Our plants move parts in narrow wire roll cages, which staff now push by hand along fixed routes.
We want an autonomous tugger that pulls trains of these cages indoors, and that staff can also drive themselves.

1. Volume: 100 a year.
2. Load: 500 kg of cages in all, towed at 1 m/s. Allow 375 N of pull at starting.
3. Cages: 380 mm wide, standing in two lanes 600 mm apart, centre to centre. Each has a round cross rail, 16 mm in diameter, with its centre 228 mm above the floor.
4. It must pick up and drop cages unattended, in either lane or both. One lane may hold the whole load. It must tow them round bends of 3 m radius.
5. Floor: dry and level, with joints and cover plates up to 8 mm high.
6. Size without cages: at most 900 mm wide, 1,600 mm long and 1,350 mm high.
7. Mass: at most 180 kg, the limit of our service lift.
8. Duty: 8 hours on one charge, towing for two fifths of the time.
9. Hand driving: staff trained on walk-along pallet trucks must manage it without a new course.
10. Safety: ISO 3691-4 for the truck, ISO 13854 for finger gaps where cages are coupled. A stop control must be in reach at the front and beside the cages.
11. Without power, one person with no tools must be able to push it aside and free its cages.
12. The battery must come out on site with hand tools, leaving the hand controls in place.
13. Cost: aim for a build cost of 14,000 euro, with tooling spread over the first 200 machines.

# The design

## What one loaded lane asks of a tyre

Cages of 500 kg need 500 × (0.03 × 9.81 + 0.3) = 297 N to roll and start at 0.3 m/s². The brief's 375 N leaves a quarter for worn castors and joints.

The hard case is the whole load in one lane, 300 mm off centre. With tyres 688 mm apart, the near one must give 375 × (344 + 300) / 688 = 351 N. In a bend, with the pull about 30° aslant, this grows to 406 N, plus about 52 N to move the tugger itself.

| Choice | Taken | Rejected | Why |
|---|---|---|---|
| Drive | two driven wheels, four castors | one steered drive wheel | needs a steering axis with its own safe feedback |
| Grip | sprung wheels | weight alone | with half the weight on the drives, the same grip needs 280 kg; the limit is 180 |
| Hitch | two swinging drawbars | one central drawbar | can't serve lanes 600 mm apart |
| Hand control | tiller | pendant | staff know tillers |
| Covers | folded sheet | moulded shells | large moulds weigh on 200 machines |

## Grip from springs

Each drive sits on a 12 mm rocker plate, pivoted 200 mm ahead of the axle. A coil spring presses its tail down, 305 mm behind the pivot. At 6.86 N/mm and 51 mm of squeeze it gives about 350 N. That is 534 N at the wheel, and about 16 kg of wheel and drive bring the tyre's load to 692 N.

The pivot is only 34 mm above the floor, so each newton of pull adds just 0.17 N of load. At a friction of 0.6 a tyre pulls 0.6 × 692 / (1 − 0.102) = 462 N, where a one-lane start in a bend takes 406 + 52 = 458 N. With 46 mm of squeeze it would be 427 N, 31 short. As only 4 N are to spare, and the far tyre must take most of the pull's 188 N sideways, one-lane starts are held to 0.2 m/s² until they are tested on the plant's floor.

Two steel blocks of 5.5 kg, welded to the webs right over the axle, keep the castors down: their 108 N make up for the 104 N that the last 5 mm of squeeze take off them.

The rockers swing 3° each way, or 10.5 mm at the wheel. A rigid axle between castors could hang free over an 8 mm plate.

## Two motors in line

Motor, 25:1 planetary gearbox and wheel share one axis. The two encoder tails end 60 mm apart, and the hubs are 772 mm across. Rated torque is 2.4 × 25 × 0.94 = 56 N·m. The tyre slips at 462 N × 0.125 m = 58 N·m, which the motor gives for the length of a start, and the gearbox is rated at 90. At 3,000 rpm the tugger could reach 1.57 m/s.

The hub runs on two 6009 bearings on a hollow spindle, so the gearbox shaft carries torque only. The wheel's resultant load is about 900 N, small for bearings with a static rating near 15 kN. The rocker's pivot runs in two bushes 66 mm apart, and the middle of the tyre is 128 mm out from the inner one. In a straight pull the outer bush therefore carries at most 900 × 128 / 66 = 1.75 kN, or 5.5 MPa; the spring relieves it a little.

## A drawbar for each lane

Each coupling turns 60° either way on a 20 mm post, and a spring centres it when empty. Cages 380 mm wide on a 600 mm pitch clear each other up to about 50°, as 600 × cos 50° = 386 mm. The cross beam is 50 × 50 × 3 mm tube. Its arm beyond the stub is 225 mm, so 375 N gives 84 N·m and about 10 MPa.

The hook rises behind the rail and draws it against two rubber bumpers. Its pin is level with the rail, so a straight pull has no lever to open it. The rail can float 20 mm up and 27 mm down. At the top the pull makes 7.5 N·m, and the self-locking actuator gives 400 N × 32.3 mm = 12.9 N·m. An 8 mm plate under the rear castors lifts the hitch by 15 mm, so the rail sinks by as much, within its 27 mm.

## A tiller long enough to keep feet clear

The tiller drives only between 45° and 68° forward. The front edge of its reversing button is 805 mm above the hinge and 24 mm ahead of it when upright, so at 45° it leads the nose by 240 + 586 − 556 = 270 mm. Upright, the tiller reaches 1,197 mm; a longer one would walk better but use up the height.

A damped 400 N gas spring raises it when let go. With a lever of 62 mm when lowered, it gives about 25 N·m. The tiller's own weight, roughly 4.5 kg at 0.5 m, takes some 21 N·m of that, so the rise from the lowest position is to be tested. Inductive sensors report the upright position and the driving zone.

## One scanner, and slow reversing

A safety scanner looks out through a slot round the nose. Above 0.6 m/s its field reaches 1.6 m ahead. A load in one lane is braked at 0.4 m/s², so from 1 m/s it stops in 1 / 0.8 = 1.25 m, which leaves 0.35 s for the reaction. A second one behind would be among the dearest parts and isn't fitted yet: backing onto cages is held to 0.15 m/s and a push of 140 N. Stop buttons stand on the panel and on both rear corners. Hooks have power only at a standstill with every stop button out.

## What a hundred a year pays for

| Pieces | Material | Process and what it asks |
|---|---|---|
| Frame | S235, 2–12 mm | laser, bend, weld; webs and bulkheads slot together |
| Ballast | S235 bar, 100 × 60 mm | sawn, welded to the webs |
| Covers | DC01, 1.5–2 mm | laser, roll, fold; no double curves |
| Rockers | S235 | laser, then bores in one setting |
| Spindles, drive caps | C45 | turned |
| Hubs, pivot blocks | 6061 | turned or milled |
| Tyres | natural rubber | moulded on notched hubs |
| Hooks | wear steel, 450 HB | laser; zinc flake, as plating could embrittle them |
| Coupling floors, keepers | S355 | laser, weld |
| Tiller column | 6063-T6 tube | sawn, milled |
| Tiller head | PA12 | powder printed, no mould |
| Corner guards | HDPE | milled |

Motors, gearboxes, castors, battery, scanner, controllers, actuators and gas spring are bought.

## Leads that move, and the way in

Battery power runs through isolator, 60 A fuse and contactor to the servo drives. The motor leads hang in free bows to follow the rockers. The tiller's two leads loop behind its column, and each coupling's lead has slack over its pivot.

The frame is welded and coated first. Castors, bench-built drives, electrics and battery follow, then nose, rear cover, tiller, deck, hitch and side covers. The deck forks round the tiller's foot: four screws free it to the rear, and two more release the battery clamp.

## Against the brief

| Need | Verdict |
|---|---|
| 100 a year | met; the only moulds are for small rubber parts |
| 500 kg at 1 m/s | two lanes: met by calculation at 174 kg, about 239 N a tyre, and 316 N in a bend, of 462 N. One lane: 1 m/s met by calculation, with 23 of the rated 56 N·m; the near tyre's grip in a bend, 462 N where 458 N are needed, to be tested |
| Lanes, rail, pick-up | sizes met: pivots 600 mm apart, jaws for a 16 mm rail at 228 mm; pick-up to be tested |
| 3 m bends | to be tested with full trains |
| 8 mm plates | travel met by calculation, with 10.5 mm at the wheels and 15 of 27 mm of rail float; the rear castors will probably lift when both driven wheels stand on a plate, which takes 2 × 8 × 6.86 × 1.525² = 255 N off the castors; softer springs or more ballast are to be worked out, then this and the cages tested |
| Size | parked, couplings straight: met, 816 × 1,412 × 1,197 mm. Tiller lowered: **missed**, up to 1,883 mm long |
| 180 kg | design mass 156 kg, with 11 kg of ballast; a fuller count suggests 174, and with a rear scanner 174 + 1 = 175. To be weighed |
| 8 hours | 285 W × 0.4 + 70 W = 184 W; nine tenths of 1.64 kWh last 8.0 h. To be tested; nothing is left for ageing, so a larger pack is to be worked out |
| Hand driving | familiar tiller; to be tried by staff |
| Safety | 27.5 mm beside the hook, met there. **Missed** where the hook closes onto the rail and its stop plate without a gap, in the jaw, with 20 mm above a moving rail for a finger's 25, and in backing, which nothing watches; stopping and reversing to be tested. Stop buttons: the panel and both rear corners have them, but only about 300 mm up; reach isn't shown, least of all beside a train's rear cages, so higher or further ones are to be worked out |
| No power | to be tested: a lever lifts both brakes, and a pull pin frees each hook |
| Battery | met: six screws free deck and clamp, and the tiller stays |
| Cost | not costed, so the 14,000 euro are to be checked before release; served by folded covers and printed head; a rear scanner will add to it |

Weak spots:

- The sprung wheels take 1,384 N of the weight. At 174 kg this leaves 323 N on the castors, and the tail is light; at 156 kg only 146 N, and backing off the spring nuts would cost grip. Each millimetre costs a tyre 7 N of pull, so from 2 mm on, a one-lane start in a bend, which then takes 406 + 46 = 452 N, falls short again. More ballast, up to 174 kg in all, must make up the weight instead.
- By my estimate the front castors lift at a pull of about 525 N if the tugger weighs 174 kg, so the drives are capped at 500 N. At 156 kg they lift at 146 × 542 / (228 + 0.17 × 250) = 292 N or less, short of the brief's 375 N: that too calls for the ballast.
- At 68° the grips are only 660 mm above the floor, low for tall staff.
- The friction of 0.6 must be proved on the plant's floor.

## Blind backing and hooks that pinch

These changes aren't in the model below yet, and hold up its release.

- A second safety scanner must watch the way back to the cage. On only while backing, it spares the battery; its place is to be worked out, and so are fields that let a cage through but not a leg.
- Until no finger fits in the gap, the hooks must close with a force that can't hurt one, to be worked out and tested. The jaw needs more height or a guard.
- Question to the buyer: does 1,600 mm hold for the lowered tiller too? It could then lead the nose by only 1,600 − 1,412 = 188 mm.

design.py (build123d, millimetres) builds the pieces and their assembly, and ends with product, the parts list, where each made piece names the folder of its shop programs. Part 1 of 5:

FILE: design.py
"""Autonomous tugger with a tiller column and twin cart couplings. The nose points to -y."""

from functools import cache
from math import atan2, cos, degrees, radians, sin, tan

from build123d import *


LEFT, RIGHT = SIDES = (-1, 1)
SIDE_NAMES = ("left", "right")
UP, DOWN, FORE, AFT = (0, 0, 1), (0, 0, -1), (0, -1, 0), (0, 1, 0)
ON_BASE = (Align.CENTER, Align.CENTER, Align.MIN)
HANGING = (Align.CENTER, Align.CENTER, Align.MAX)
PITCH = {3: 0.5, 4: 0.7, 5: 0.8, 6: 1, 8: 1.25, 10: 1.5}
CLEAR = {3: 3.4, 4: 4.5, 5: 5.5, 6: 6.6, 8: 9, 10: 11}
CLINCH = {3: (4.2, 6.3, 1.5), 4: (5.4, 7.9, 2), 5: (6.4, 8.7, 2)}  # shank, body, height
LEAD_IN, COVER_HOLE = 0.5, 5  # the covers' holes leave their M4 screws room for the welded frame's scatter


def grid(across, along, at=(0, 0)):
    """Four spots at the corners of a rectangle."""
    return [(at[0] + i * across / 2, at[1] + j * along / 2) for j in SIDES for i in SIDES]


def circle_of(radius, count, start=0, step=None):
    """Spots on a circle, evenly all round unless a step is given."""
    turns = [radians(start + k * (step or 360 / count)) for k in range(count)]
    return [(radius * cos(t), radius * sin(t)) for t in turns]


def both(*spots):
    """The spots of the right side, and before them those of the left."""
    return [(s * x, y) for s in SIDES for x, y in spots]


# Stock thicknesses
SKIN, SHEET, WEB, PLATE, THICK, STOUT, HEAVY = 1.5, 2, 4, 5, 8, 10, 12

# Body
HALF_W, CORNER_Y, REAR_Y, CORNER_R = 345, -305, 405, 25
CHEEK_ANGLE, CHEEK_L = 53, 248
NOSE_ANGLE, NOSE_R = 29, 385
REAR_CUT = (60, 100)
DECK_Z, SLOPE, SLOPE_Y = 330, 20, -330
UNDER_DECK = DECK_Z - SHEET
BASE_Z = 45
FLOOR_Z = BASE_Z + PLATE
SEAM = 0.5
SKIRT_Z, WALL_TOP = BASE_Z + SEAM, UNDER_DECK - SEAM
FRONT_SEAM_Y, REAR_SEAM_Y = -275, 268
SLOT_Z, SLOT_TIP = (136, 172), (42, 187)  # the tip: along the cheek, height
SLOT_SAG = (150, 176)  # heights of its edges half way along the cheek
SLITS = [(108, 250, 56), (142, 242, 44), (168, 233, 32)]  # along the cheek, height, length
SLIT_W, SLIT_ANGLE = 7, -50
LIGHT_AT, LIGHT_SIZE, LIGHT_STUDS = (135, 245), (102, 60, 12), 118
CLEATS_AT, CLEAT_LEG, CLEAT_W, CLEAT_HOLE = (145, 220), 35, 24, 24
STRIP_Y, STRIP_Z = (-295, -250), (58, 318)
COVER_SCREW_Z = (80, 300)
SIDE_SCREWS = [(y, z) for y in (-262, -172, 254) for z in COVER_SCREW_Z]
RETURN_SCREWS = [(282, z) for z in COVER_SCREW_Z]
REAR_SCREWS = grid(274, 145, (0, 142.5))
ARCH_R, ARCH_OUT, ARCH_RING_R, ARCH_DROP = 150, 377, 172, 12
ARCH_SCREWS = circle_of(163, 5, 0, 45)
LINER_RIVETS, LINER_RIVET_D = range(10, 171, 20), 4  # angles on the arch
ARCH_W = ARCH_OUT - HALF_W - SHEET
GUARD_Z, GUARD_ROUND = (20, 66), 6
GUARD_OUTLINE = [(311, -68, 8), (361, -68, 7), (361, -335, 35), (264, -404, 8), (240, -375, 8), (311, -290, 30)]
GUARD_WALL_END = -305
GUARD_SCREWS, GUARD_SINK = [(327, -160), (327, -270), (266, -377)], 8
LIMITER = (8, 12, 1.5)  # body, head, head thickness

# Deck and panel
PANEL_FLANGE = (640, 16)
DISC_D, DISC_T, DISC_DISH, DISC_BORE = 104, 5, (56, 1), 8.2
DISCS = both((280, -135), (200, 335))
DISC_RIM_SCREW = (-28, 28)
RIM_SCREWS = [(x + DISC_RIM_SCREW[0], y + DISC_RIM_SCREW[1]) for x, y in DISCS]
FRONT_DECK_SCREW, REAR_DECK_SCREW = (208, -170), (297, 263)
DECK_SCREWS = both(FRONT_DECK_SCREW, REAR_DECK_SCREW)
HATCH_AT, HATCH_SIZE, HATCH_OPENING = (218, -278), (150, 80), (106, 60)
HATCH_SCREWS = [(-64, 0), (64, 0)]
TOWER_AT, TOWER_D, TOWER_FOOT, TOWER_TIERS = (-195, -267), 36, (68, 8), (124, 160, 198, 202)
TOWER_SCREWS = circle_of(27, 3, 90)
TOWER_ROD, TOWER_SOCKET = 4, (12, 10)  # the rod ties the tiers to the base, and an M12 socket takes the lead
SCREEN_AT, SCREEN_FRAME, SCREEN_BEZEL, SCREEN_GLASS = (0, -97), (216, 158), (200, 146, 6), (154, 86)
SCREEN_CUTOUT, SCREEN_DEPTH = (192, 138), 30
GASKET_T, GASKET_SET = 3, 2  # free and squeezed
SCREEN_BACK = SCREEN_DEPTH - GASKET_SET - SHEET
SCREEN_SCREWS = [(-60, 0), (60, 0)]
CONTROLS = [(144, -43), (186, -71), (142, -102)]  # on the slope, each side
CONTROL_HOLE, CONTROL_DEPTH, NOTCH = 22.3, 40, (3.2, 1.8)  # IEC 60947-5-1; the notch keeps a switch from turning
CONTROL_PLATE = [(116, -15), (164, -15), (210, -54), (210, -86), (163, -126), (116, -126)]
ANTENNA_AT, ANTENNA_L = (227, -39), 280
REAR_PORTS = {"Isolator": (205, 262, 40), "Charge socket": (-205, 262, 40), "Service port": (195, 205, 16), "Buzzer": (-195, 205, 22)}  # x, z, thread
GLANDS = both((252, 228))
CORNER_CONTROLS, REAR_STOP_Z, RELEASE_Z = 70, 285, 160  # along the cut-off rear corners, and heights
RELEASE_BODY, RELEASE_HANDLE, RELEASE_SPINDLE, RELEASE_TURN = (34, 8, 50), (70, 10), 8, 90  # body: across, proud, deep; handle: length, thickness

# Frame
WEB_X, WEB_FRONT_Y, WEB_TOP, LAP_Z, SLOT_PLAY = 148, -320, 287, 170, 0.3
WEB_IN, WEB_OUT = WEB_X - WEB / 2, WEB_X + WEB / 2
WEB_TABS, WEB_TAB_L, WEB_POST = (-240, -10, 190, 340), 40, (45, 95)
SILL_X, SILL_NOTCH, SILL_TOP, WELD_GAP = (206, 288), (268, 100), FLOOR_Z + HEAVY, 0.2
WEB_WINDOWS = [(-260, 208, 90, 176), (-80, 165, 56, 170), (90, 132, 120, 132), (190, 135, 44, 126), (312, 160, 120, 64)]  # y, z, length, height
FRONT_WALL_Y, REAR_WALL_Y = -150, 232  # the faces towards the casters
FRONT_FLANGE, REAR_FLANGE = 40, 62
TRUNK_AT, TRUNK_SIZE = (217, 294), (90, 26)
SHELF_Y = (-325, -192)
BAFFLE, BAFFLE_WINDOW = (650, 130), (90, 80)  # keeps the inside out of sight behind the slot
TOW_Y = REAR_Y - SKIN
TOW_PLATE_TOP = 230
TOW_BOLTS = [(x, z) for z in (108, 206) for x in (-100, 0, 100)]
CASTER_X, CASTER_OFF, CASTER_H, CASTER_OPENING = 235, 80, 100, 144
CASTERS = [(s * CASTER_X, y) for y in (FRONT_WALL_Y - CASTER_OFF, REAR_WALL_Y + CASTER_OFF) for s in SIDES]
CASTER_D, CASTER_W, CASTER_TRAIL, CASTER_PLATE = 75, 30, 28, (84, 64, 3)
CASTER_HOLES, CASTER_SHELF = grid(64, 44), (135, 120)
RAIL_Y, RAIL_W, RAIL_TOP, RAIL_SCREWS = (52, 378), 24, 212, both((122, 0))
BATTERY_Y, BATTERY_SIZE, TRAY_LIP = -53, (290, 170, 232), 35
BATTERY_Z = FLOOR_Z + SHEET
CLAMP_W, CLAMP_SCREW_X, LUG_L, PAD_T = 40, 166, 28, 4  # the pad is squeezed by a quarter
BALLAST, BALLAST_Z = (100, 117, 60), 235  # 5.5 kg on each web, over the axle and clear of the gearbox's swing

# Drives
AXLE_Y, WHEEL_R, WHEEL_W, TYRE_T = 90, 125, 60, 15
RATIO = 25
ROCKER_X, ROCKER_L, ROCKER_TAIL, ROCKER_SWING = 290, 200, 105, 3
PIVOT_Z = 34  # so near the floor, a tyre's load changes by only a sixth of its pull or its braking
PIVOT_Y, SPRING_Y, SPRING_X = AXLE_Y - ROCKER_L, AXLE_Y + ROCKER_TAIL, 266
PIN_D, BUSH = 20, (24, 30, 3, 16)  # bush: outside, flange, flange thickness, length
BLOCK_SIZE, END_FLOAT = (76, 60, 32), 0.6
BLOCK_X = ROCKER_X - BUSH[2] - END_FLOAT / 2 - BLOCK_SIZE[0] / 2
BLOCK_SCREWS, BLOCK_DOWELS, BLOCK_DOWEL_DEPTH = grid(52, 42), [(0, -21), (0, 21)], 14
SEAT_SIZE, SEAT_SLOT, ROD_L = (46, 46), 19, 200
SPRING_L, SPRING_D, SPRING_WIRE, SPRING_COILS, SPRING_FREE = 90, 40, 4, 8, 141
CAP_T, CAP_SPIGOT, DROOP_BUFFER = 6, (24, 73.5), (36, 10)
SEAT_Z = PIVOT_Z + (SPRING_Y - PIVOT_Y + DROOP_BUFFER[0] / 2) * sin(radians(ROCKER_SWING)) + (SILL_TOP + DROOP_BUFFER[1] - PIVOT_Z) * cos(radians(ROCKER_SWING)) + HEAVY / 2
SPRING_Z = SEAT_Z + HEAVY / 2
WHEEL_NOTCH_Y, BUSH_NOTCH = 222, (12, 36)
# Along each axle, outward from the rocker's inner face
PILOT_D, FLANGE_D, FLANGE_T, PILOT_L = 80, 120, 10, 4
FLANGE_BOLTS = circle_of(52, 4)
BEARING, BEARING_AT, SHOULDER_D = (45, 75, 16), (26, 54), 52  # 6009
SPINDLE_BORE, SPINDLE_END, CLIP = 36, 76, (42.5, 1.75)  # DIN 471, 45 x 1.75
CLIP_AT = BEARING_AT[1] + BEARING[2] + 0.2  # the wheel's end float
HUB_IN = 24
HUB_OUT = HUB_IN + WHEEL_W
HUB_RECESS = (57, 102, 22)  # radii, depth
TYRE_KEY_D, TYRE_KEY_DEPTH = 20, 3
TYRE_KEYS = circle_of(WHEEL_R - TYRE_T - TYRE_KEY_DEPTH + TYRE_KEY_D / 2, 12)
HUB_SCREWS = circle_of(46.5, 6)
DRIVE_CAP_D, DRIVE_CAP_T, DRIVE_SPIGOT, PLUG_D, HUB_CAP = 110, 6, (34, 16), 28, (68, 6)
SHAFT_D, SHAFT_END, KEY_W, KEYWAY_TO = 22, 54, 6, 13.8  # DIN 6885, 6 x 6
MOTOR_AT, MOTOR_L, BRAKE_L, ENCODER_L = -98, 105, 35, 22
MOTOR_FACE, MOTOR_KEY = (80, 70, 19), 12  # 80 frame: square, pilot, shaft; the top of its 6 x 6 key
MOTOR_SCREWS = circle_of(45, 4, 45)
BRAKE_D, YOKE_AT, YOKE, YOKE_PIN_D = 76, -MOTOR_L - 12, (41, 3, 12), 6  # the brake's hand release; yoke: inside, thickness, width
YOKE_ARM, YOKE_TAB, YOKE_SWING = 52, (10, 4), 10

# Tiller; its pieces count from the hinge
HINGE_Y, HINGE_Z, TILLER_SWING = -240, 385, 75
FOOT_SIZE, FOOT_Y = (176, 154), -251
FOOT_TOP = UNDER_DECK + STOUT
FOOT_SCREWS = both((74, -298), (74, -255), (74, -212)) + [(0, -319)]
FOOT_SLOT, COLUMN_PORT, GROMMET = (40, -193), (26, 25), (34, 16)  # the leads' ways through the foot and the column's back
CHEEK_GAP, FOOT_CHEEK = 83.2, (-17, 30, 25)  # cheek: front, back, top
STOP_SIZE, BUFFER, BUFFERS_AT = (100, 55, 22), (20, 15), both((30, -48))
STOP_TOP = FOOT_TOP + STOP_SIZE[2] - HINGE_Z
STOP_SCREWS, STOP_SINK, SET_SCREW_X = both((41, -32)), 9, 33
STOP_DOWELS, DOWEL_SLOT = both((16, -33)), (9, 8.04)  # slot: length, width
POST_Y, POST_SIZE, SENSOR_Z, SENSOR_GAP = 49, (30, 112), 47, 1.5
CAM_R, DRIVE_ZONE, CAM_FOOT, CAM_SCREWS = 47, (45, 68), (6, 18), [(0, 0), (0, 12)]  # the tiller drives only between these angles
COLUMN, COLUMN_Z = (80, 40, 3), (-35, 557)
COLUMN_SLOT = (34, 45, 203)  # width, from, to
HINGE_PIN_D, SLEEVE_D, TILLER_BUSH = 12, 18, (14, 20, 1, 15)
GAS_LOW, GAS_HIGH, GAS_PIN_D = (-63, -34), (7.5, 245), 8
GAS_TUBE, GAS_ROD_D, GAS_EYE = (18, 172), 8, (16, 10)
EYE_SPACER_D, EYE_SPACER_HEAD = 12, (16, 1.5)
GAS_LINE = Vector(0, GAS_HIGH[0] - GAS_LOW[0], GAS_HIGH[1] - GAS_LOW[1])
STEM_SCREWS = both((26, 399), (18, 497), (18, 534))
STEM_W, STEM_T, STEM_Z = 68, 12, (385, 713)
STEM_FRONT = COLUMN[2] - COLUMN[1] / 2
STEM_BACK = STEM_FRONT + STEM_T
# Head; its pieces count from its lower edge
HEAD_Z, HEAD_WALL, LEDGE_T = 545, 3, 9
HEAD_W, HEAD_FRONT, HEAD_BACK, HEAD_LEDGE = 88, -54, 26, (168, 182)
NECK_W, NECK_FRONT, NECK_TOP, NECK_SEAM, NECK_CHEEK = 78, -27, 238, 213, 254
THROTTLE_Z, THROTTLE_SWING, SQUARE = 188, 40, 6  # swing and shaft
THROTTLE_BOSS = (44, 34.5)  # diameter, inner face
THROTTLE_BUSH = (14, 16, 22, 1, 8)  # bore, outside, flange, flange thickness, length
PEG_D, PEG_R, PEG_L, PEG_PLAY = 5, 17, 4.5, 0.5  # the throttle's stop pegs
GRIP_D, GRIP_ROUND = 29, 13
GRIP_PATH, GRIP_BENDS = [(0, 193), (211, 178), (158, 54), (0, 24)], (42, 40)
GUARD_WEB = [(10, 34), (150, 58), (168, 78), (160, 86), (56, 141, 36), (30, 170), (10, 170)]
TONGUE = (12, 45, 125)  # inner edge, from, to
CORE_T, CORE_W, CORE_WEB = 12, 22, [(TONGUE[0], TONGUE[1]), (94, TONGUE[1]), (156, 58), (162, 77), (64, TONGUE[2]), (TONGUE[0], TONGUE[2])]
CORE_ENDS, CORE_FILLET = ((85, 187), (94, 42)), 8
GRIP_SCREWS, SHELL_SCREWS = both((26, 60), (26, 110)), both((27, 28), (27, 146))
THROTTLE_SCREWS = both((6, 157))
THUMB_X, THUMB_R, THUMB_HUB = (45, 68), (26, 19), (14, 35)
PADDLE, PADDLE_W = [(47, 10), (64, 10), (68, 22), (91, 26), (89, 39), (47, 39)], 20
BELLY_TRAVEL, BELLY_TOP, BELLY_SHELF, BELLY_CEILING = 3, 267, 215, 240
BELLY_SHELF_T, BELLY_PLAY, BELLY_SWITCH = 9, 1.2, (22, 8)
BELLY_POST, BELLY_SPIGOT, BELLY_COLLAR = (8, 43), (10, 2), (18, 2)
POST_THREAD_L, POST_SCREW_Z = 8, BELLY_SHELF - BELLY_SHELF_T + 1.5
BELLY_GUIDE = (12.5, 221, 263)  # outside, from, to
BELLY_SPRING = (16, 1, 44)  # outside, wire, free length
BELLY_SPRING_L = BELLY_CEILING - BELLY_SHELF - BELLY_COLLAR[1]
BELLY_LUG = (1, 10, 223, 227)  # y, y, z, z
STEER_BODY, STEER_BARB = (48, 14, 10), 0.75  # between the thumb wheels

# Hitch: two couplings, each the drawbar of a cage of its own, so that two trains trail side by side.
# The cages are of the narrow kind, 380 wide: on this pitch they clear each other up to a swing of 50.
# A coupling's pieces count from its pivot, at floor level
BEAM_Y, BEAM_Z, BEAM_L, BEAM = 465, 157, 770, (50, 3)
BEAM_TOP = BEAM_Z + BEAM[0] / 2
BACK_PLATE, STUB_X = (240, 134), 50
STUB_L = BEAM_Y - BEAM[0] / 2 - TOW_Y - THICK
PIVOT_X, COUPLING_TURN, COUPLING_SWING = 300, 18, 60
POST_D, COLLAR, BOSS = 24, (32, 8), (40, 56)
COUPLING_Z = BEAM_TOP + COLLAR[1] + BUSH[2]
COUPLING_FLOOR = COUPLING_Z + STOUT
TONGUE_W, SWING_STOP = 54, (14, 76)
SWING_STOP_OFF = (TONGUE_W + SWING_STOP[0]) / 2 / cos(radians(COUPLING_SWING))
BOX_Y, BOX_W, SPACER_L = (126, 331), (160, 210), 75
BOX_SPACERS, ARM_W = both((52, 185), (72, 305)), 18
CART_RAIL, RAIL_Z, RAIL_RISE = 16, 228, 20  # the cage's rail floats 20 up to the keepers, and 27 down to the hook's arm
BUMPER, BUMPERS_X, BUMPER_SQUEEZE, BUMPER_SCREWS = (25, 60, 20), both((75, RAIL_Z)), 2, [(0, -15), (0, 15)]
CATCH_Y = BOX_Y[1] + BUMPER[2] - BUMPER_SQUEEZE + CART_RAIL
KEEPER_X, KEEPER_Z, KEEPER = 47, RAIL_Z + CART_RAIL / 2 + RAIL_RISE, (60, 20)
HOOK_Y, HOOK_T, HOOK_GAP, HOOK_PIN_D, HOOK_ARM, HOOK_SLOT_Y = 286, 10, 11.4, 10, 18, 251
CRANK_R, CRANK_ANGLE, ANCHOR_Y = 34, 121, 142
CRANK = circle_of(CRANK_R, 1, CRANK_ANGLE)[0]
ACTUATOR, ACTUATOR_ROD_D, RELEASE_STROKE = (36, 24, 16, 96), 12, 30  # the case: width, height, from, to
ACTUATOR_LINE = Vector(0, HOOK_Y + CRANK[0] - ANCHOR_Y, CRANK[1])
FORK_DEPTH, PULL_PIN_GRIP, PULL_PIN_BALL = 25, 95, (3, 0.75)  # ball: diameter, proud
CART_SENSOR, CART_SENSOR_AT, CART_SENSOR_SCREWS = (32, 16, 12), (27, 12), both((12, 0))  # on a keeper's inner face, its lens 4 above the jaw
SENSOR_PORTS, SENSOR_PORT_D = both((36, KEEPER_Z + 10)), 7
CENTRING_Y, CENTRING_Z, ANCHOR_POST = (60, 240), 175, (10, 18, 22)  # the post: diameter, groove, length
CENTRING_SPRING = (25, 3.2, 30, 130)  # outside, wire, coils, free length
CENTRING_L = (Vector(circle_of(CENTRING_Y[1], 1, COUPLING_TURN)[0]) - Vector(CENTRING_Y[0], 0)).length - ANCHOR_POST[0]

# Electrics
SCANNER_Y, SCANNER_Z, SCANNER_SIZE = -482, 93, (126, 104, 55)
SCANNER_SCREWS, STAND_SCREWS, STAND_W = grid(70, 50), grid(172, 50), 76
LAMP_Y, LAMP_SIZE, LAMP_SCREWS, LAMP_HOLE_Y = -478, (40, 44, 20), both((28, 0)), -442
BOARD_AT, BOARD_SIZE, BOARD_T, BOARD_GAP = (-80, 172), (200, 100), 1.6, 10  # upright on the right web, in a cabinet behind the side cover
BOARD_HOLES = grid(190, 90) + [(0, -45), (0, 45)]
BOARD_WALL_Y, LID_X, LID_FLANGE = -20, 285, (26, 33)  # the board's cabinet; flanges of its wall and its lid
LID_Z = (SILL_TOP + SEAM, WALL_TOP)
LID_SIDE_SCREWS, LID_FRONT_SCREWS = [(BOARD_WALL_Y + 17, z) for z in (220, 305)], [(308, z) for z in (100, 295)]
SOCKETS = {"computer": (-78, 30), "lamp": (-58, 30), "buttons": (-38, 30), "screen": (-18, 30), "right light": (12, 30), "left light": (30, 30), "tower": (48, 30), "tiller": (76, 30),
           "buzzer": (-84, -30), "right coupling": (-58, -30), "left coupling": (-26, -30), "safety": (14, -30), "battery": (34, -30), "drives": (54, -30), "supply": (78, -30), "hooks": (-78, -4)}
# Boxed units: place, size, screw pattern, plugs
COMPUTER = ((245, 195), (140, 110, 48), grid(120, 124), {"board": (-50, -25), "scanner": (-25, -40), "screen": (0, -10), "antenna": (25, 20), "service": (-25, 35)})
SAFETY = ((-245, 195), (110, 110, 60), grid(90, 124), {"stop": (-39, 39), "pilot": (-13, 39), "contactor": (13, 39), "drives": (39, 39), "keys": (-39, 13), "mode": (-13, 13), "left speed": (13, 13), "right speed": (39, 13),
                                                       "rear stops": (-39, -13), "zone": (-13, -13), "upright": (13, -13), "belly": (39, -13), "brake release": (-39, -39), "hooks": (-13, -39), "scanner": (13, -39), "board": (39, -39)})
MOUNT_SIZE, MOUNT_Y, MOUNT_SLOT, MOUNT_SLOT_R = (284, 348), 215, (0, 128, 54, 70), 8
# The motors' leads: diameter, and the holes of the left and the right one in the cable entry
MOTOR_LEADS = {"motor": (8, both((12, 110))), "brake": (4, both((16, 126))), "encoder": (5, [(-16, 144), (6, 144)]), "speed": (4, [(-6, 154), (16, 154)])}
MOUNT_TOP = RAIL_TOP + SHEET
SERVO_DRIVE = (both((86, 140)), (100, 120, 34), grid(80, 134), {"motor": (0, -42), "brake": (0, -20), "encoder": (0, 0), "plus": (12, 48), "minus": (-15, 48), "can": (-32, -30), "stop": (-32, 0), "link": (20, 24)})
CONVERTER = ((-90, 300), (80, 110, 32), grid(60, 124), {"plus": (20, 30), "minus": (20, -10), "out": (-20, -35)})
CONTACTOR = ((55, 268), (56, 44, 44), [(0, -29), (0, 29)], {"in": (18, 10), "left": (-18, -10), "right": (0, -10), "chopper": (18, -10), "coil": (-18, 10), "precharge": (0, 10)})
PRECHARGE = ((55, 335), (56, 30, 26), [(0, -22), (0, 22)], {"in": (18, 0), "out": (0, 0), "coil": (-18, 0)})
CHOPPER = ((114, 246), (44, 32, 36), [(0, -23), (0, 23)], {"plus": (0, 8), "minus": (0, -8)})
FUSE = ((114, 322), (34, 56, 26), [(0, -35), (0, 35)], {"in": (0, 18), "out": (0, -18), "converter": (8, 0), "precharge": (-8, 0)})
CHARGE_FUSE = ((0, 205), (24, 32, 20), [(0, -23), (0, 23)], {"in": (0, -8), "out": (0, 8)})
BUSBAR = ((-5, 300), (24, 90, 20), [(0, -52), (0, 52)], {"left": (0, -36), "right": (0, -18), "chopper": (0, 0), "battery": (0, 18), "converter": (0, 36)})
BATTERY_PLUGS = {"plus": (90, 55), "minus": (50, 55), "charge": (-90, 55), "can": (110, -55)}
PLUG = (14, 12, 8)


# Sketches and features that the pieces share

def on(origin, z_dir=UP, x_dir=None):
    return Location(Plane(origin, x_dir=x_dir, z_dir=z_dir))


def moved(spots, by):
    return [(x + by[0], y + by[1]) for x, y in spots]


def outline(corners, plane=Plane.XY):
    """A polygon; a third number rounds that corner."""
    with BuildSketch(plane) as sketch:
        Polygon(*[c[:2] for c in corners], align=None)
        for corner in corners:
            if len(corner) > 2:
                fillet(sketch.vertices().sort_by_distance(corner[:2])[0], corner[2])
    return sketch.sketch


def lever(hub_r, end, end_r):
    """A round hub at the origin and a round end, joined by their tangents."""
    reach = Vector(end).length
    lean = (hub_r - end_r) / reach
    rise = (1 - lean ** 2) ** 0.5
    with BuildSketch() as sketch:
        Circle(hub_r)
        with Locations(end):
            Circle(end_r)
        with Locations(Rot(0, 0, degrees(atan2(end[1], end[0])))):
            add(outline([(hub_r * lean, hub_r * rise), (hub_r * lean, -hub_r * rise), (reach + end_r * lean, -end_r * rise), (reach + end_r * lean, end_r * rise)]))
    return sketch.sketch


def steps(*lengths):
    """The half section of a turned piece, from (diameter, from, to) along z."""
    with BuildSketch(Plane.XZ) as sketch:
        for d, start, end in lengths:
            with Locations((0, start)):
                Rectangle(d / 2, end - start, align=Align.MIN)
    return sketch.sketch


def rims(builder, *which):
    """The round edges about z, by (diameter, height)."""
    circles = builder.edges().filter_by(GeomType.CIRCLE)
    return [e for d, z in which for e in circles if abs(2 * e.radius - d) < 0.001 and (e.arc_center - Vector(0, 0, z)).length < 0.001]


def holes(spots, d, depth=None, plane=Plane.XY):
    """Round holes into the plane, right through without a depth."""
    with Locations(*[plane.location * Pos(*spot) for spot in spots]):
        if depth:
            Cylinder(d / 2, depth, align=HANGING, mode=Mode.SUBTRACT)
        else:
            Hole(d / 2)


def tapped(spots, d, depth, plane=Plane.XY):
    """Blind threads, drilled four pitches deeper."""
    holes(spots, d, depth, plane)
    holes(spots, round(d - PITCH[d], 1), depth + 4 * PITCH[d], plane)


def block(x, y, z, mode=Mode.ADD):
    """A box between two values on each axis."""
    with Locations((min(x), min(y), min(z))):
        Box(abs(x[1] - x[0]), abs(y[1] - y[0]), abs(z[1] - z[0]), align=Align.MIN, mode=mode)


def flange(start, end, t, height):
    """A flange bent up at a radius of t along the edge start to end of a sheet whose upper face is z = 0 and which lies to the left."""
    along = Vector(end) - Vector(start)
    plane = Plane(Vector(end), x_dir=along.cross(Vector(UP)), z_dir=-along)
    with BuildSketch(plane) as section:
        with Locations((0, t)):
            Circle(2 * t)
            Circle(t, mode=Mode.SUBTRACT)
            Rectangle(2 * t, 2 * t, align=(Align.MIN, Align.MAX), mode=Mode.INTERSECT)
        with Locations((t, t)):
            Rectangle(t, height - t, align=Align.MIN)
    extrude(section.sketch, along.length, dir=-along.normalized())


@cache
def plan(inset=0):
    """The body seen from above."""
    cheek_x = HALF_W - CHEEK_L * cos(radians(CHEEK_ANGLE))
    cheek_y = CORNER_Y - CHEEK_L * sin(radians(CHEEK_ANGLE))
    right = [(cheek_x, cheek_y), (HALF_W, CORNER_Y), (HALF_W, REAR_Y - REAR_CUT[1]), (HALF_W - REAR_CUT[0], REAR_Y)]
    apex = (0, cheek_y - cheek_x * tan(radians(NOSE_ANGLE)), NOSE_R)
    with BuildSketch() as sketch:
        add(outline([apex, *[(x, y, CORNER_R) for x, y in right], *[(-x, y, CORNER_R) for x, y in right[::-1]]]))
        if inset:
            offset(amount=-inset)
    return sketch.sketch


def side_view():
    """The room under deck and panel."""
    knee = SLOPE_Y + (SHEET / cos(radians(SLOPE)) - SHEET - SEAM) / tan(radians(SLOPE))
    return outline([(knee - 300, 0), (REAR_Y + 50, 0), (REAR_Y + 50, WALL_TOP), (knee, WALL_TOP), (knee - 300, WALL_TOP - 300 * tan(radians(SLOPE)))], Plane.YZ)


def keyed_hole(d):
    """A panel hole with a notch at the top."""
    with BuildSketch() as sketch:
        Circle(d / 2)
        Rectangle(NOTCH[0], d / 2 + NOTCH[1], align=(Align.CENTER, Align.MIN))
    return sketch.sketch


def control_lug(thread=22):
    """A switch's lug, which stands in that notch."""
    block((0.15 - NOTCH[0] / 2, NOTCH[0] / 2 - 0.15), (thread / 2 - 1, thread / 2 + NOTCH[1] - 0.2), (0.2 - SKIN, 0))


def cheek(s):
    """A cheek's outer face: z points out, and x runs to the right as seen from outside."""
    a = radians(CHEEK_ANGLE)
    return Plane((s * HALF_W, CORNER_Y, 0), x_dir=(cos(a), s * sin(a), 0), z_dir=(s * sin(a), -cos(a), 0))


def rear_corner(s, z):
    """A control's seat on a cut-off rear corner: z points out, and y up."""
    along = Vector(-s * REAR_CUT[0], REAR_CUT[1]).normalized()
    return Plane(Vector(s * HALF_W, REAR_Y - REAR_CUT[1], z) + along * CORNER_CONTROLS, x_dir=along * s, z_dir=(along * s).cross(Vector(UP)))


PANEL = Plane((0, SLOPE_Y, DECK_Z), x_dir=(1, 0, 0), z_dir=(0, -sin(radians(SLOPE)), cos(radians(SLOPE))))
UNDER_PANEL = Plane(PANEL.from_local_coords((0, 0, -SHEET)), x_dir=(-1, 0, 0), z_dir=-PANEL.z_dir)
LEDGE = Plane((0, (HEAD_FRONT + NECK_FRONT) / 2, sum(HEAD_LEDGE) / 2), x_dir=(1, 0, 0), z_dir=(0, HEAD_LEDGE[0] - HEAD_LEDGE[1], NECK_FRONT - HEAD_FRONT))


def cleat_place(s, along):
    """A cleat's heel inside a cheek; its y points inward."""
    face = cheek(s)
    return on(face.from_local_coords((-s * along, FLOOR_Z, -SKIN)), UP, face.x_dir)


# Frame

def make_base_plate():
    """Each drive slides in through a notch at its side, which also takes the pivot block and its inner bush."""
    inner, half, bush = BLOCK_X - BLOCK_SIZE[0] / 2 - 1, BLOCK_SIZE[1] / 2 + 1, BUSH_NOTCH[1] / 2
    notch = [(HALF_W, PIVOT_Y - half), (HALF_W, WHEEL_NOTCH_Y), (SILL_X[1], WHEEL_NOTCH_Y, 10), (SILL_X[1], PIVOT_Y + half, 3), (inner, PIVOT_Y + half), (inner, PIVOT_Y + bush),
             (inner - BUSH_NOTCH[0], PIVOT_Y + bush, 4), (inner - BUSH_NOTCH[0], PIVOT_Y - bush, 4), (inner, PIVOT_Y - bush), (inner, PIVOT_Y - half)]
    with BuildPart() as part:
        with BuildSketch():
            add(plan(SKIN + SEAM))
            for s in SIDES:
                add(outline([(s * c[0], *c[1:]) for c in notch][::s]), mode=Mode.SUBTRACT)
            with Locations(*both(*[(WEB_X, y) for y in WEB_TABS])):
                Rectangle(WEB + SLOT_PLAY, WEB_TAB_L + SLOT_PLAY, mode=Mode.SUBTRACT)
            with Locations((0, (REAR_WALL_Y + TOW_Y) / 2)):
                RectangleRounded(200, 100, 15, mode=Mode.SUBTRACT)  # air inlet under the electrical plate
        extrude(amount=PLATE)
        holes(CASTERS, CASTER_OPENING)
        holes(both((SPRING_X, SPRING_Y)), CLEAR[10])
        holes([tuple((cleat_place(s, t) * Pos(0, CLEAT_HOLE)).position)[:2] for s in SIDES for t in CLEATS_AT], 6)
        holes(both(*GUARD_SCREWS) + moved(STAND_SCREWS, (0, SCANNER_Y)) + moved(LAMP_SCREWS, (0, LAMP_Y)), 5)
        holes([(0, LAMP_HOLE_Y)], 16)
    return part.part


@cache
def make_sill():
    """Takes a rocker's pivot and spring from bulkhead to bulkhead; the notch clears the gearbox's flange, and the ear roofs the base plate's notch."""
    with BuildPart() as part:
        block(SILL_X, (FRONT_WALL_Y + WEB + WELD_GAP, REAR_WALL_Y - WEB - WELD_GAP), (-HEAVY / 2, HEAVY / 2))
        with BuildSketch():
            with Locations((SILL_X[0], PIVOT_Y)):
                RectangleRounded(2 * BUSH_NOTCH[0], BUSH_NOTCH[1] + 8, 4)
        extrude(amount=HEAVY / 2, both=True)
        with BuildSketch():
            with Locations((SILL_NOTCH[0], AXLE_Y)):
                RectangleRounded(60, SILL_NOTCH[1], 12, align=(Align.MIN, Align.CENTER))
        extrude(amount=HEAVY, both=True, mode=Mode.SUBTRACT)
        holes(moved(BLOCK_SCREWS, (BLOCK_X, PIVOT_Y)), CLEAR[8])
        holes(moved(BLOCK_DOWELS, (BLOCK_X, PIVOT_Y)), 8)
        holes([(SPRING_X, SPRING_Y)], 10)
    return part.part


@cache
def make_web():
    rear, front_top = TOW_Y - HEAVY, UNDER_DECK - THICK
    post = [(WEB_POST[1] + 8, WEB_TOP, 6), (WEB_POST[1], UNDER_DECK, 3), (WEB_POST[0], UNDER_DECK, 3), (WEB_POST[0] - 8, WEB_TOP, 6)]  # props the deck
    with BuildPart() as part:
        with BuildSketch():
            add(outline([(WEB_FRONT_Y, FLOOR_Z), (rear, FLOOR_Z), (rear, TOW_PLATE_TOP), (REAR_WALL_Y + 30, TOW_PLATE_TOP, 10), (REAR_WALL_Y + 10, WEB_TOP, 6), *post, (SHELF_Y[1] + 20, WEB_TOP, 6), (SHELF_Y[1], front_top), (WEB_FRONT_Y, front_top)]))
            with Locations(*[(y, FLOOR_Z) for y in WEB_TABS]):
                Rectangle(WEB_TAB_L, 2 * PLATE - 1)
            with Locations((FRONT_WALL_Y + WEB / 2, LAP_Z), (REAR_WALL_Y - WEB / 2, LAP_Z)):
                Rectangle(WEB + SLOT_PLAY, DECK_Z, align=(Align.CENTER, Align.MIN), mode=Mode.SUBTRACT)
            for y, z, length, height in WEB_WINDOWS:
                with Locations((y, z)):
                    RectangleRounded(length, height, 12, mode=Mode.SUBTRACT)
        extrude(amount=WEB / 2, both=True)
        holes(moved([(y, z) for z, y in BOARD_HOLES], BOARD_AT), 3)
    return part.part


def bulkhead(reach, top_spans, windows, deck_screw, cover_screws):
    """A cross wall, its face z = 0 towards the casters, with flanges for deck and side covers."""
    half, top = HALF_W - SKIN - 2 * WEB, UNDER_DECK - 2 * WEB
    with BuildPart() as part:
        with BuildSketch():
            with Locations((0, FLOOR_Z)):
                Rectangle(2 * half, top - FLOOR_Z, align=(Align.CENTER, Align.MIN))
            with Locations(*both((WEB_X, LAP_Z))):
                Rectangle(WEB + SLOT_PLAY, LAP_Z, align=(Align.CENTER, Align.MAX), mode=Mode.SUBTRACT)
            with Locations(*both(TRUNK_AT)):
                SlotOverall(*TRUNK_SIZE, mode=Mode.SUBTRACT)
            for x, z, width, height in windows:
                with Locations((x, z)):
                    RectangleRounded(width, height, 12, mode=Mode.SUBTRACT)
        extrude(amount=-WEB)
        for start, end in top_spans:
            flange((end, top), (start, top), WEB, reach)
        flange((half, FLOOR_Z + 10), (half, top - 6), WEB, reach)
        flange((-half, top - 6), (-half, FLOOR_Z + 10), WEB, reach)
        holes(both(deck_screw), 4, WEB, Plane((0, UNDER_DECK, 0), x_dir=(-1, 0, 0), z_dir=AFT))
        holes([(z, off) for off, z in cover_screws], 4, plane=Plane.YZ)
    return part.part


def make_front_bulkhead():
    gap = GROMMET[0] / 2 + 8  # in the top flange, for the tiller's leads
    with BuildPart() as part:
        add(bulkhead(FRONT_FLANGE, [(-322, FOOT_SLOT[0] - gap), (FOOT_SLOT[0] + gap, 322)], [(0, 108, 240, 76)], (FRONT_DECK_SCREW[0], FRONT_WALL_Y - FRONT_DECK_SCREW[1]), [(FRONT_WALL_Y - y, z) for y, z in SIDE_SCREWS[2:4]]))
        holes(moved(COMPUTER[2], COMPUTER[0]) + moved(SAFETY[2], SAFETY[0]) + LID_FRONT_SCREWS, 4, WEB)
    return part.part


def make_rear_bulkhead():
    windows = [(0, 122, 240, 100), (0, RAIL_TOP + 90, 2 * WEB_IN - 2, 210), *[(x, z, 130, 120) for x, z in both((240, 195))]]
    with BuildPart() as part:
        add(bulkhead(REAR_FLANGE, [(-322, -160), (160, 322)], windows, (REAR_DECK_SCREW[0], REAR_DECK_SCREW[1] - REAR_WALL_Y), [(y - REAR_WALL_Y, z) for y, z in SIDE_SCREWS[4:] + RETURN_SCREWS]))
        holes([(WHEEL_R, AXLE_Y + ARCH_SCREWS[0][0] - REAR_WALL_Y)], 12, plane=Plane.YZ)  # room for the arch's last nut
    return part.part


def make_tow_plate():
    with BuildPart() as part:
        with BuildSketch():
            with Locations((0, FLOOR_Z)):
                Rectangle(2 * WEB_OUT + 16, TOW_PLATE_TOP - FLOOR_Z, align=(Align.CENTER, Align.MIN))
            with Locations((0, BEAM_Z)):
                RectangleRounded(220, 58, 12, mode=Mode.SUBTRACT)
        extrude(amount=HEAVY)
        holes(TOW_BOLTS, 10)
        holes(REAR_SCREWS, 5)
    return part.part


def make_slot_baffle():
    with BuildPart() as part:
        with BuildSketch():
            Rectangle(*BAFFLE, align=(Align.CENTER, Align.MIN))
            with Locations((0, 10)):
                RectangleRounded(*BAFFLE_WINDOW, 10, align=(Align.CENTER, Align.MIN), mode=Mode.SUBTRACT)
        extrude(amount=SHEET)
    return part.part


def foot_slot(wider=0):
    with BuildSketch() as sketch:
        with Locations(FOOT_SLOT):
            SlotOverall(GROMMET[0] + wider, GROMMET[1] + wider)
    return sketch.sketch


def make_tiller_shelf():
    with BuildPart() as part:
        with BuildSketch():
            with Locations((0, sum(SHELF_Y) / 2)):
                Rectangle(2 * WEB_OUT, SHELF_Y[1] - SHELF_Y[0])
            add(foot_slot(6), mode=Mode.SUBTRACT)
        extrude(amount=THICK)
        holes(FOOT_SCREWS, 6)
    return part.part


@cache
def make_caster_shelf():
    width, length = CASTER_SHELF
    with BuildPart() as part:
        extrude(outline([(8, 0), (width, 0), (width, length, 12), (0, length), (0, 8)]), THICK / 2, both=True)
        holes(moved(CASTER_HOLES, (CASTER_X - WEB_OUT, CASTER_OFF)), 6)
    return part.part


@cache
def make_rail():
    with BuildPart() as part:
        Box(2 * WEB_IN, RAIL_W, PLATE, align=HANGING)
        holes(RAIL_SCREWS, 5)
    return part.part


@cache
def make_clamp_lug():
    with BuildPart() as part:
        Box(LUG_L, CLAMP_W, THICK, align=(Align.MIN, Align.CENTER, Align.MAX))
        holes([(CLAMP_SCREW_X - WEB_OUT, 0)], 6)
    return part.part


@cache
def make_ballast():
    with BuildPart() as part:
        Box(*BALLAST, align=(Align.MIN, Align.CENTER, Align.CENTER))
    return part.part


def make_battery_tray():
    half, side = BATTERY_SIZE[0] / 2 - 5, BATTERY_SIZE[1] / 2 + 0.5
    with BuildPart() as part:
        Box(2 * half, 2 * side, SHEET, align=HANGING)
        flange((-half, -side), (half, -side), SHEET, TRAY_LIP)
        flange((half, side), (-half, side), SHEET, TRAY_LIP)
    return part.part


def make_battery_clamp():
    with BuildPart() as part:
        with BuildSketch():
            RectangleRounded(2 * (WEB_OUT + LUG_L), CLAMP_W, 6)
        extrude(amount=THICK)
        holes(both((CLAMP_SCREW_X, 0)), CLEAR[6])
    return part.part


@cache
def make_battery_pad():
    with BuildPart() as part:
        Box(BATTERY_SIZE[0] - 20, CLAMP_W, PAD_T, align=ON_BASE)
    return part.part


UNIT_SCREWS = [spot for at in SERVO_DRIVE[0] for spot in moved(SERVO_DRIVE[2], at)] + [spot for unit in (CONVERTER, CONTACTOR, PRECHARGE, CHOPPER, FUSE, CHARGE_FUSE, BUSBAR) for spot in moved(unit[2], unit[0])]
MOUNT_SCREWS = [(x, y) for y in RAIL_Y for x, _ in RAIL_SCREWS]


def make_electrical_plate():
    with BuildPart() as part:
        with BuildSketch():
            with Locations((0, MOUNT_Y)):
                RectangleRounded(*MOUNT_SIZE, 6)
            with Locations(MOUNT_SLOT[:2]):
                RectangleRounded(*MOUNT_SLOT[2:], MOUNT_SLOT_R, mode=Mode.SUBTRACT)
        extrude(amount=SHEET)
        holes(MOUNT_SCREWS, CLEAR[5])
        holes(UNIT_SCREWS, CLINCH[4][0])
    return part.part


def make_scanner_stand():
    height, half, toe = SCANNER_Z - FLOOR_Z, SCANNER_SIZE[0] / 2 + 4, 99
    right = [(half, height, 2 * SHEET), (half, SHEET, SHEET), (toe, SHEET), (toe, 0), (half - SHEET, 0, 2 * SHEET), (half - SHEET, height - SHEET, SHEET)]
    with BuildPart() as part:
        extrude(outline(right + [(-c[0], *c[1:]) for c in right[::-1]], Plane.XZ), STAND_W / 2, both=True)
        holes(SCANNER_SCREWS, CLEAR[5])
        with BuildSketch():
            with Locations(*STAND_SCREWS):
                SlotOverall(10, CLEAR[5], rotation=90)
        extrude(amount=SHEET, mode=Mode.SUBTRACT)
    return part.part


def make_io_board():
    with BuildPart() as part:
        Box(*BOARD_SIZE, BOARD_T, align=ON_BASE)
        holes(BOARD_HOLES, 3.2)
    return part.part


def make_board_wall():
    """With web, front bulkhead, deck and lid it shuts the I/O board off from the wheel's bay. Its face z = 0 looks to the rear."""
    edge, step = 2 * WEB - LID_X, SEAM - SILL_X[0]
    with BuildPart() as part:
        with BuildSketch():
            add(outline([(-WEB_OUT, FLOOR_Z), (-WEB_OUT, WALL_TOP), (edge, WALL_TOP), (edge, SILL_TOP), (step, SILL_TOP), (step, FLOOR_Z)]))
            with Locations((-TRUNK_AT[0], TRUNK_AT[1])):
                SlotOverall(*TRUNK_SIZE, mode=Mode.SUBTRACT)
        extrude(amount=-WEB)
        flange((edge, WALL_TOP), (edge, SILL_TOP), WEB, LID_FLANGE[0])
        holes([(z, y - BOARD_WALL_Y) for y, z in LID_SIDE_SCREWS], 4, WEB, Plane.YZ.offset(WEB - LID_X))
    return part.part


def make_board_lid():
    """Its face z = 0 looks at the wheel; the flange lies on the front bulkhead."""
    front = FRONT_WALL_Y + WEB + 2 * SKIN
    with BuildPart() as part:
        block((front, BOARD_WALL_Y + LID_FLANGE[0]), LID_Z, (-SKIN, 0))
        flange((front, LID_Z[1]), (front, LID_Z[0]), SKIN, LID_FLANGE[1])
        holes(LID_SIDE_SCREWS, COVER_HOLE)
        tips = [(x, z) for x, z in moved(COMPUTER[2], COMPUTER[0]) if x > LID_X]  # of the computer's screws
        holes([(z, x - LID_X - SKIN) for x, z in LID_FRONT_SCREWS + tips], COVER_HOLE, plane=Plane.YZ)
    return part.part

# Covers

@cache
def nose():
    """The wall round the front, with the scanner's slot and the slits of the lights."""
    tip, root = SLOT_TIP, CHEEK_L - 16
    middle = (tip[0] + root) / 2
    with BuildPart() as body:
        extrude(plan(), DECK_Z)
        extrude(side_view(), 2 * HALF_W, both=True, mode=Mode.INTERSECT)
        block((-2 * HALF_W, 2 * HALF_W), (-700, FRONT_SEAM_Y), (SKIRT_Z, DECK_Z), Mode.INTERSECT)
    with BuildPart() as part:
        add(Solid.thicken(Shell([f for f in body.faces() if abs(f.normal_at().Z) < 0.1 and f.normal_at().Y < 0.1]), -SKIN))
        reach = cheek(RIGHT).from_local_coords((-root - 5, 0, 0)).X
        block((-reach, reach), (-700, CORNER_Y), SLOT_Z, Mode.SUBTRACT)
        for s in SIDES:
            with BuildSketch(cheek(s)):
                with BuildLine():
                    Polyline((-s * root, SLOT_Z[0]), (-s * CHEEK_L, SLOT_Z[0]), (-s * CHEEK_L, SLOT_Z[1]), (-s * root, SLOT_Z[1]))
                    ThreePointArc((-s * root, SLOT_Z[1]), (-s * middle, SLOT_SAG[1]), (-s * tip[0], tip[1] + 1.5))
                    Line((-s * tip[0], tip[1] + 1.5), (-s * tip[0], tip[1] - 1.5))
                    ThreePointArc((-s * tip[0], tip[1] - 1.5), (-s * middle, SLOT_SAG[0]), (-s * root, SLOT_Z[0]))
                make_face()
                for along, z, length in SLITS:
                    with Locations((-s * along, z)):
                        SlotOverall(length, SLIT_W, rotation=-s * SLIT_ANGLE)
                with Locations(*moved(both((LIGHT_STUDS / 2, 0)), (-s * LIGHT_AT[0], LIGHT_AT[1]))):
                    Circle(1.5)
            extrude(amount=-4 * SKIN, mode=Mode.SUBTRACT)
    return part.part


@cache
def make_lower_nose():
    with BuildPart() as below:
        add(nose())
        split(bisect_by=Plane.XY.offset(SLOT_TIP[1]), keep=Keep.BOTTOM)
    with BuildPart() as part:
        add(below.solids().sort_by(Axis.Z)[0])
    return part.part


def make_upper_nose():
    with BuildPart() as part:
        add(nose())
        add(make_lower_nose(), mode=Mode.SUBTRACT)
    return part.part


@cache
def make_cleat():
    with BuildPart() as part:
        extrude(outline([(0, 0, 2 * PLATE), (CLEAT_LEG, 0), (CLEAT_LEG, PLATE), (PLATE, PLATE, PLATE), (PLATE, CLEAT_LEG), (0, CLEAT_LEG)], Plane.YZ), CLEAT_W / 2, both=True)
        holes([(0, CLEAT_HOLE)], 5)
    return part.part


@cache
def make_joint_strip():
    with BuildPart() as part:
        block(STRIP_Y, STRIP_Z, (-WEB / 2, WEB / 2))
        holes(SIDE_SCREWS[:2], 4)
    return part.part


@cache
def make_side_cover():
    with BuildPart() as part:
        with BuildSketch():
            add(outline([(FRONT_SEAM_Y + SEAM, SKIRT_Z), (REAR_SEAM_Y, SKIRT_Z), (REAR_SEAM_Y, WALL_TOP), (FRONT_SEAM_Y + SEAM, WALL_TOP)]))
            with Locations((AXLE_Y, WHEEL_R)):
                Circle(ARCH_R, mode=Mode.SUBTRACT)
        extrude(amount=SKIN / 2, both=True)
        holes(SIDE_SCREWS, COVER_HOLE)
        holes(moved(ARCH_SCREWS, (AXLE_Y, WHEEL_R)), CLINCH[4][0])
    return part.part


def make_rear_cover():
    back = Plane((0, TOW_Y, 0), x_dir=(1, 0, 0), z_dir=FORE)
    with BuildPart() as part:
        with BuildSketch(Plane.XY.offset(SKIRT_Z)):
            add(plan())
            add(plan(SKIN), mode=Mode.SUBTRACT)
            with Locations((0, REAR_SEAM_Y + SEAM)):
                Rectangle(4 * HALF_W, REAR_Y, align=(Align.CENTER, Align.MIN), mode=Mode.INTERSECT)
        extrude(amount=WALL_TOP - SKIRT_Z)
        with BuildSketch(back):
            with Locations((0, BEAM_Z)):
                RectangleRounded(BACK_PLATE[0] + 4, BACK_PLATE[1] + 4, 8)
            with Locations(*both((70, 280))):
                with GridLocations(0, 10, 1, 6):
                    SlotOverall(110, 4)  # vents
            with Locations(REAR_PORTS["Isolator"][:2]):
                add(keyed_hole(REAR_PORTS["Isolator"][2] + 0.3))
        extrude(amount=-SKIN, mode=Mode.SUBTRACT)
        holes(REAR_SCREWS, 6, plane=back)
        holes(GLANDS, 12.3, plane=back)
        for x, z, thread in list(REAR_PORTS.values())[1:]:
            holes([(x, z)], thread + 0.3, plane=back)
        holes(RETURN_SCREWS, COVER_HOLE, plane=Plane.YZ)
        for s in SIDES:
            holes([(0, 0)], CONTROL_HOLE, SKIN, rear_corner(s, REAR_STOP_Z))
        extrude(rear_corner(RIGHT, RELEASE_Z) * keyed_hole(CONTROL_HOLE), 2 * SKIN, both=True, mode=Mode.SUBTRACT)
    return part.part


def arch_section(outer_r, inner_r=ARCH_R):
    foot = (400 * cos(radians(ARCH_DROP)), -400 * sin(radians(ARCH_DROP)))
    with BuildSketch() as sketch:
        Circle(outer_r)
        Circle(inner_r, mode=Mode.SUBTRACT)
        Polygon((0, 0), (-foot[0], foot[1]), (0, -400), foot, align=None, mode=Mode.SUBTRACT)
    return sketch.sketch


@cache
def make_arch_ring():
    with BuildPart() as part:
        extrude(arch_section(ARCH_RING_R), SHEET)
        holes(ARCH_SCREWS, CLEAR[4])
    return part.part


RIVET_SEATS = [Rot(0, 0, angle) * on((ARCH_R + SHEET, 0, ARCH_W / 2), (1, 0, 0), UP) for angle in LINER_RIVETS]
RIVET_HOLE = LINER_RIVET_D + 0.2


def arch_strip(inner_r):
    with BuildPart() as part:
        extrude(arch_section(inner_r + SHEET, inner_r), ARCH_W)
        with Locations(*RIVET_SEATS):
            Hole(RIVET_HOLE / 2, 3 * SHEET)
    return part.part


@cache
def make_arch_band():
    return arch_strip(ARCH_R)


@cache
def make_arch_liner():
    # Takes the grit that the tyre throws
    return arch_strip(ARCH_R - SHEET)


def guard_wall():
    (_, back, r), (out, _, _) = GUARD_OUTLINE[1], GUARD_OUTLINE[2]
    return [(HALF_W + SEAM, back, r), (out, back, r), (out, GUARD_WALL_END, r), (HALF_W + SEAM, GUARD_WALL_END, r)]


def make_right_guard():
    with BuildPart() as part:
        extrude(outline(GUARD_OUTLINE, Plane.XY.offset(GUARD_Z[0])), BASE_Z - GUARD_Z[0], dir=UP)
        extrude(outline(guard_wall(), Plane.XY.offset(BASE_Z)), GUARD_Z[1] - BASE_Z, dir=UP)
        fillet(part.edges().group_by(Axis.Z)[0] + part.edges().group_by(Axis.Z)[-1], GUARD_ROUND)
        holes(GUARD_SCREWS, LIMITER[0])
        holes(GUARD_SCREWS, LIMITER[1] + 1, GUARD_SINK + 1, Plane.XY.offset(GUARD_Z[0] + GUARD_SINK))
    return part.part


def make_left_guard():
    with BuildPart() as part:
        add(make_right_guard())
        mirror(about=Plane.YZ, mode=Mode.REPLACE)
    return part.part


def make_panel():
    """The nose's sloping top. Lies on its face: z = 0 is its inside, and a flange stiffens its upper edge."""
    half, edge = PANEL_FLANGE[0] / 2, -SEAM - 2 * SHEET
    with BuildPart() as body:
        extrude(plan(), 2 * DECK_Z)
        split(bisect_by=UNDER_PANEL)
    with BuildPart() as part:
        extrude(UNDER_PANEL.to_local_coords(body.faces().filter_by(UNDER_PANEL)[0]), SHEET, dir=DOWN)
        split(bisect_by=Plane((0, edge, 0), z_dir=FORE))
        with BuildSketch():
            with Locations(SCREEN_AT):
                RectangleRounded(*SCREEN_CUTOUT, 2)
        extrude(amount=-SHEET, mode=Mode.SUBTRACT)
        flange((half, edge), (-half, edge), SHEET, PANEL_FLANGE[1])
        holes(both(*CONTROLS), CONTROL_HOLE)
        holes([(-ANTENNA_AT[0], ANTENNA_AT[1])], 10.3)
    return part.part


def make_deck():
    """Forks round the tiller's foot, so that it comes off to the rear with the tiller in place."""
    # Its seam with the panel lies in the knee
    with BuildPart() as part:
        with BuildSketch():
            add(plan())
            with Locations((0, SLOPE_Y + 2 * SEAM)):
                Rectangle(4 * HALF_W, 2 * REAR_Y, align=(Align.CENTER, Align.MIN), mode=Mode.INTERSECT)
            with Locations((0, FOOT_Y + FOOT_SIZE[1] / 2 + 2 * SEAM)):
                RectangleRounded(FOOT_SIZE[0] + 4 * SEAM, 2 * FOOT_SIZE[1], 6, align=(Align.CENTER, Align.MAX), mode=Mode.SUBTRACT)
            with Locations(HATCH_AT):
                RectangleRounded(*HATCH_OPENING, 8, mode=Mode.SUBTRACT)
        extrude(amount=-SHEET)
        holes(DECK_SCREWS, COVER_HOLE)
        holes(DISCS + RIM_SCREWS, CLINCH[5][0])
        holes(moved(HATCH_SCREWS, HATCH_AT), CLINCH[3][0])
        holes(moved(TOWER_SCREWS, TOWER_AT), CLINCH[4][0])
        holes([TOWER_AT], 16)
    return part.part


def make_hatch():
    with BuildPart() as part:
        with BuildSketch():
            RectangleRounded(*HATCH_SIZE, 10)
        extrude(amount=SHEET)
        holes(HATCH_SCREWS, CLEAR[3])
    return part.part


@cache
def make_deck_disc():
    dish_z = DISC_T - DISC_DISH[1]
    with BuildPart() as part:
        revolve(steps((DISC_D, 0, DISC_T)))
        chamfer(rims(part, (DISC_D, DISC_T)), 1.5)
        revolve(steps((DISC_BORE, 0, DISC_T), (DISC_DISH[0], dish_z, DISC_T)), mode=Mode.SUBTRACT)
        holes([DISC_RIM_SCREW], DISC_BORE)
    return part.part


def make_screen_frame():
    with BuildPart() as part:
        with BuildSketch():
            RectangleRounded(*SCREEN_FRAME, 5)
            RectangleRounded(*SCREEN_CUTOUT, 2, mode=Mode.SUBTRACT)
        extrude(amount=SHEET)
    return part.part


def make_screen_clamp():
    half, width = SCREEN_CUTOUT[0] / 2 + 1, 60
    with BuildPart() as part:
        Box(2 * half, width, SHEET, align=HANGING)
        flange((half, -width / 2), (half, width / 2), SHEET, SCREEN_BACK - SHEET)
        flange((-half, width / 2), (-half, -width / 2), SHEET, SCREEN_BACK - SHEET)
        holes(SCREEN_SCREWS, CLEAR[4])
    return part.part


@cache
def make_control_plate():
    with BuildPart() as part:
        extrude(outline([(x, y, 5) for x, y in CONTROL_PLATE]), SKIN / 2, both=True)
        holes(CONTROLS[:2], CONTROL_HOLE)
        extrude(Pos(*CONTROLS[2]) * keyed_hole(CONTROL_HOLE), SKIN, both=True, mode=Mode.SUBTRACT)
    return part.part


# Drives

ROCKER_EYE = (-ROCKER_L, PIVOT_Z - WHEEL_R)


def rocker_blank():
    hub_r, eye_r, tail_r = FLANGE_D / 2 + 2, 17, 26
    with BuildPart() as part:
        with BuildSketch():
            add(lever(hub_r, ROCKER_EYE, eye_r))
            add(lever(hub_r, (ROCKER_TAIL, SEAT_Z - WHEEL_R), tail_r))
        extrude(amount=HEAVY / 2, both=True)
        holes([(0, 0)], PILOT_D)
        holes([ROCKER_EYE], PIN_D)
        holes(FLANGE_BOLTS, CLEAR[8])
    return part.part


@cache
def make_rocker():
    with BuildPart() as part:
        add(rocker_blank())
        chamfer([edge for edge in part.edges().filter_by(GeomType.CIRCLE) if round(2 * edge.radius) in (PILOT_D, PIN_D)], LEAD_IN)
    return part.part


@cache
def make_spring_seat():
    with BuildPart() as part:
        with BuildSketch():
            Rectangle(*SEAT_SIZE, align=(Align.MIN, Align.CENTER))
            with Locations((ROCKER_X - SPRING_X + 20, 0)):
                SlotCenterToCenter(40, SEAT_SLOT, mode=Mode.SUBTRACT)
        extrude(amount=HEAVY / 2, both=True)
    return part.part


def dowel_slot(first, second):
    """The first dowel places a block. The second only squares it, in a slot along the line of the two."""
    with BuildSketch() as sketch:
        with Locations(second):
            SlotOverall(*DOWEL_SLOT, rotation=Vector(1, 0).get_angle(Vector(second) - Vector(first)))
    return sketch.sketch


@cache
def make_pivot_block():
    """Stands on its foot; in the robot it hangs under the sill."""
    length, width, height = BLOCK_SIZE
    centre = FLOOR_Z - PIVOT_Z
    under = Plane((0, 0, 0), x_dir=(1, 0, 0), z_dir=DOWN)
    with BuildPart() as part:
        Box(length, width, height, align=ON_BASE)
        holes([(0, centre)], BUSH[0], plane=Plane.YZ)
        chamfer(part.edges().filter_by(GeomType.CIRCLE), LEAD_IN)
        tapped(BLOCK_SCREWS, 8, 18, under)
        holes(BLOCK_DOWELS[:1], 8, BLOCK_DOWEL_DEPTH, Plane.XY.offset(BLOCK_DOWEL_DEPTH))
        extrude(dowel_slot(*BLOCK_DOWELS), BLOCK_DOWEL_DEPTH, mode=Mode.SUBTRACT)
    return part.part


PIVOT_PIN_END = -(BLOCK_SIZE[0] + 2 * BUSH[2] + END_FLOAT)


@cache
def make_pivot_pin():
    head = (28, HEAVY + 5)
    with BuildPart() as part:
        revolve(steps((PIN_D - 0.05, PIVOT_PIN_END, 0), (PIN_D + 0.04, 0, HEAVY), (head[0], HEAVY, head[1])))
        chamfer(rims(part, (PIN_D - 0.05, PIVOT_PIN_END), head), 1)
        tapped([(0, 0)], 8, 16, Plane((0, 0, PIVOT_PIN_END), z_dir=DOWN))
    return part.part


RETAINER_T = 4


@cache
def make_retainer():
    with BuildPart() as part:
        Cylinder(BUSH[1] / 2, RETAINER_T, align=ON_BASE)
        holes([(0, 0)], CLEAR[8])
    return part.part


def coil(outer, wire, length):
    with BuildPart() as part:
        Cylinder(outer / 2, length, align=ON_BASE)
        Hole(outer / 2 - wire)
    return part.part


@cache
def make_rocker_spring():
    return coil(SPRING_D, SPRING_WIRE, SPRING_L)


@cache
def make_spring_cap():
    with BuildPart() as part:
        revolve(steps((CAP_SPIGOT[0], -CAP_SPIGOT[1], 0), (SPRING_D + 4, 0, CAP_T)))
        chamfer(rims(part, (CAP_SPIGOT[0], -CAP_SPIGOT[1]), (SPRING_D + 4, CAP_T)), LEAD_IN)
        Hole(10.5 / 2)
    return part.part
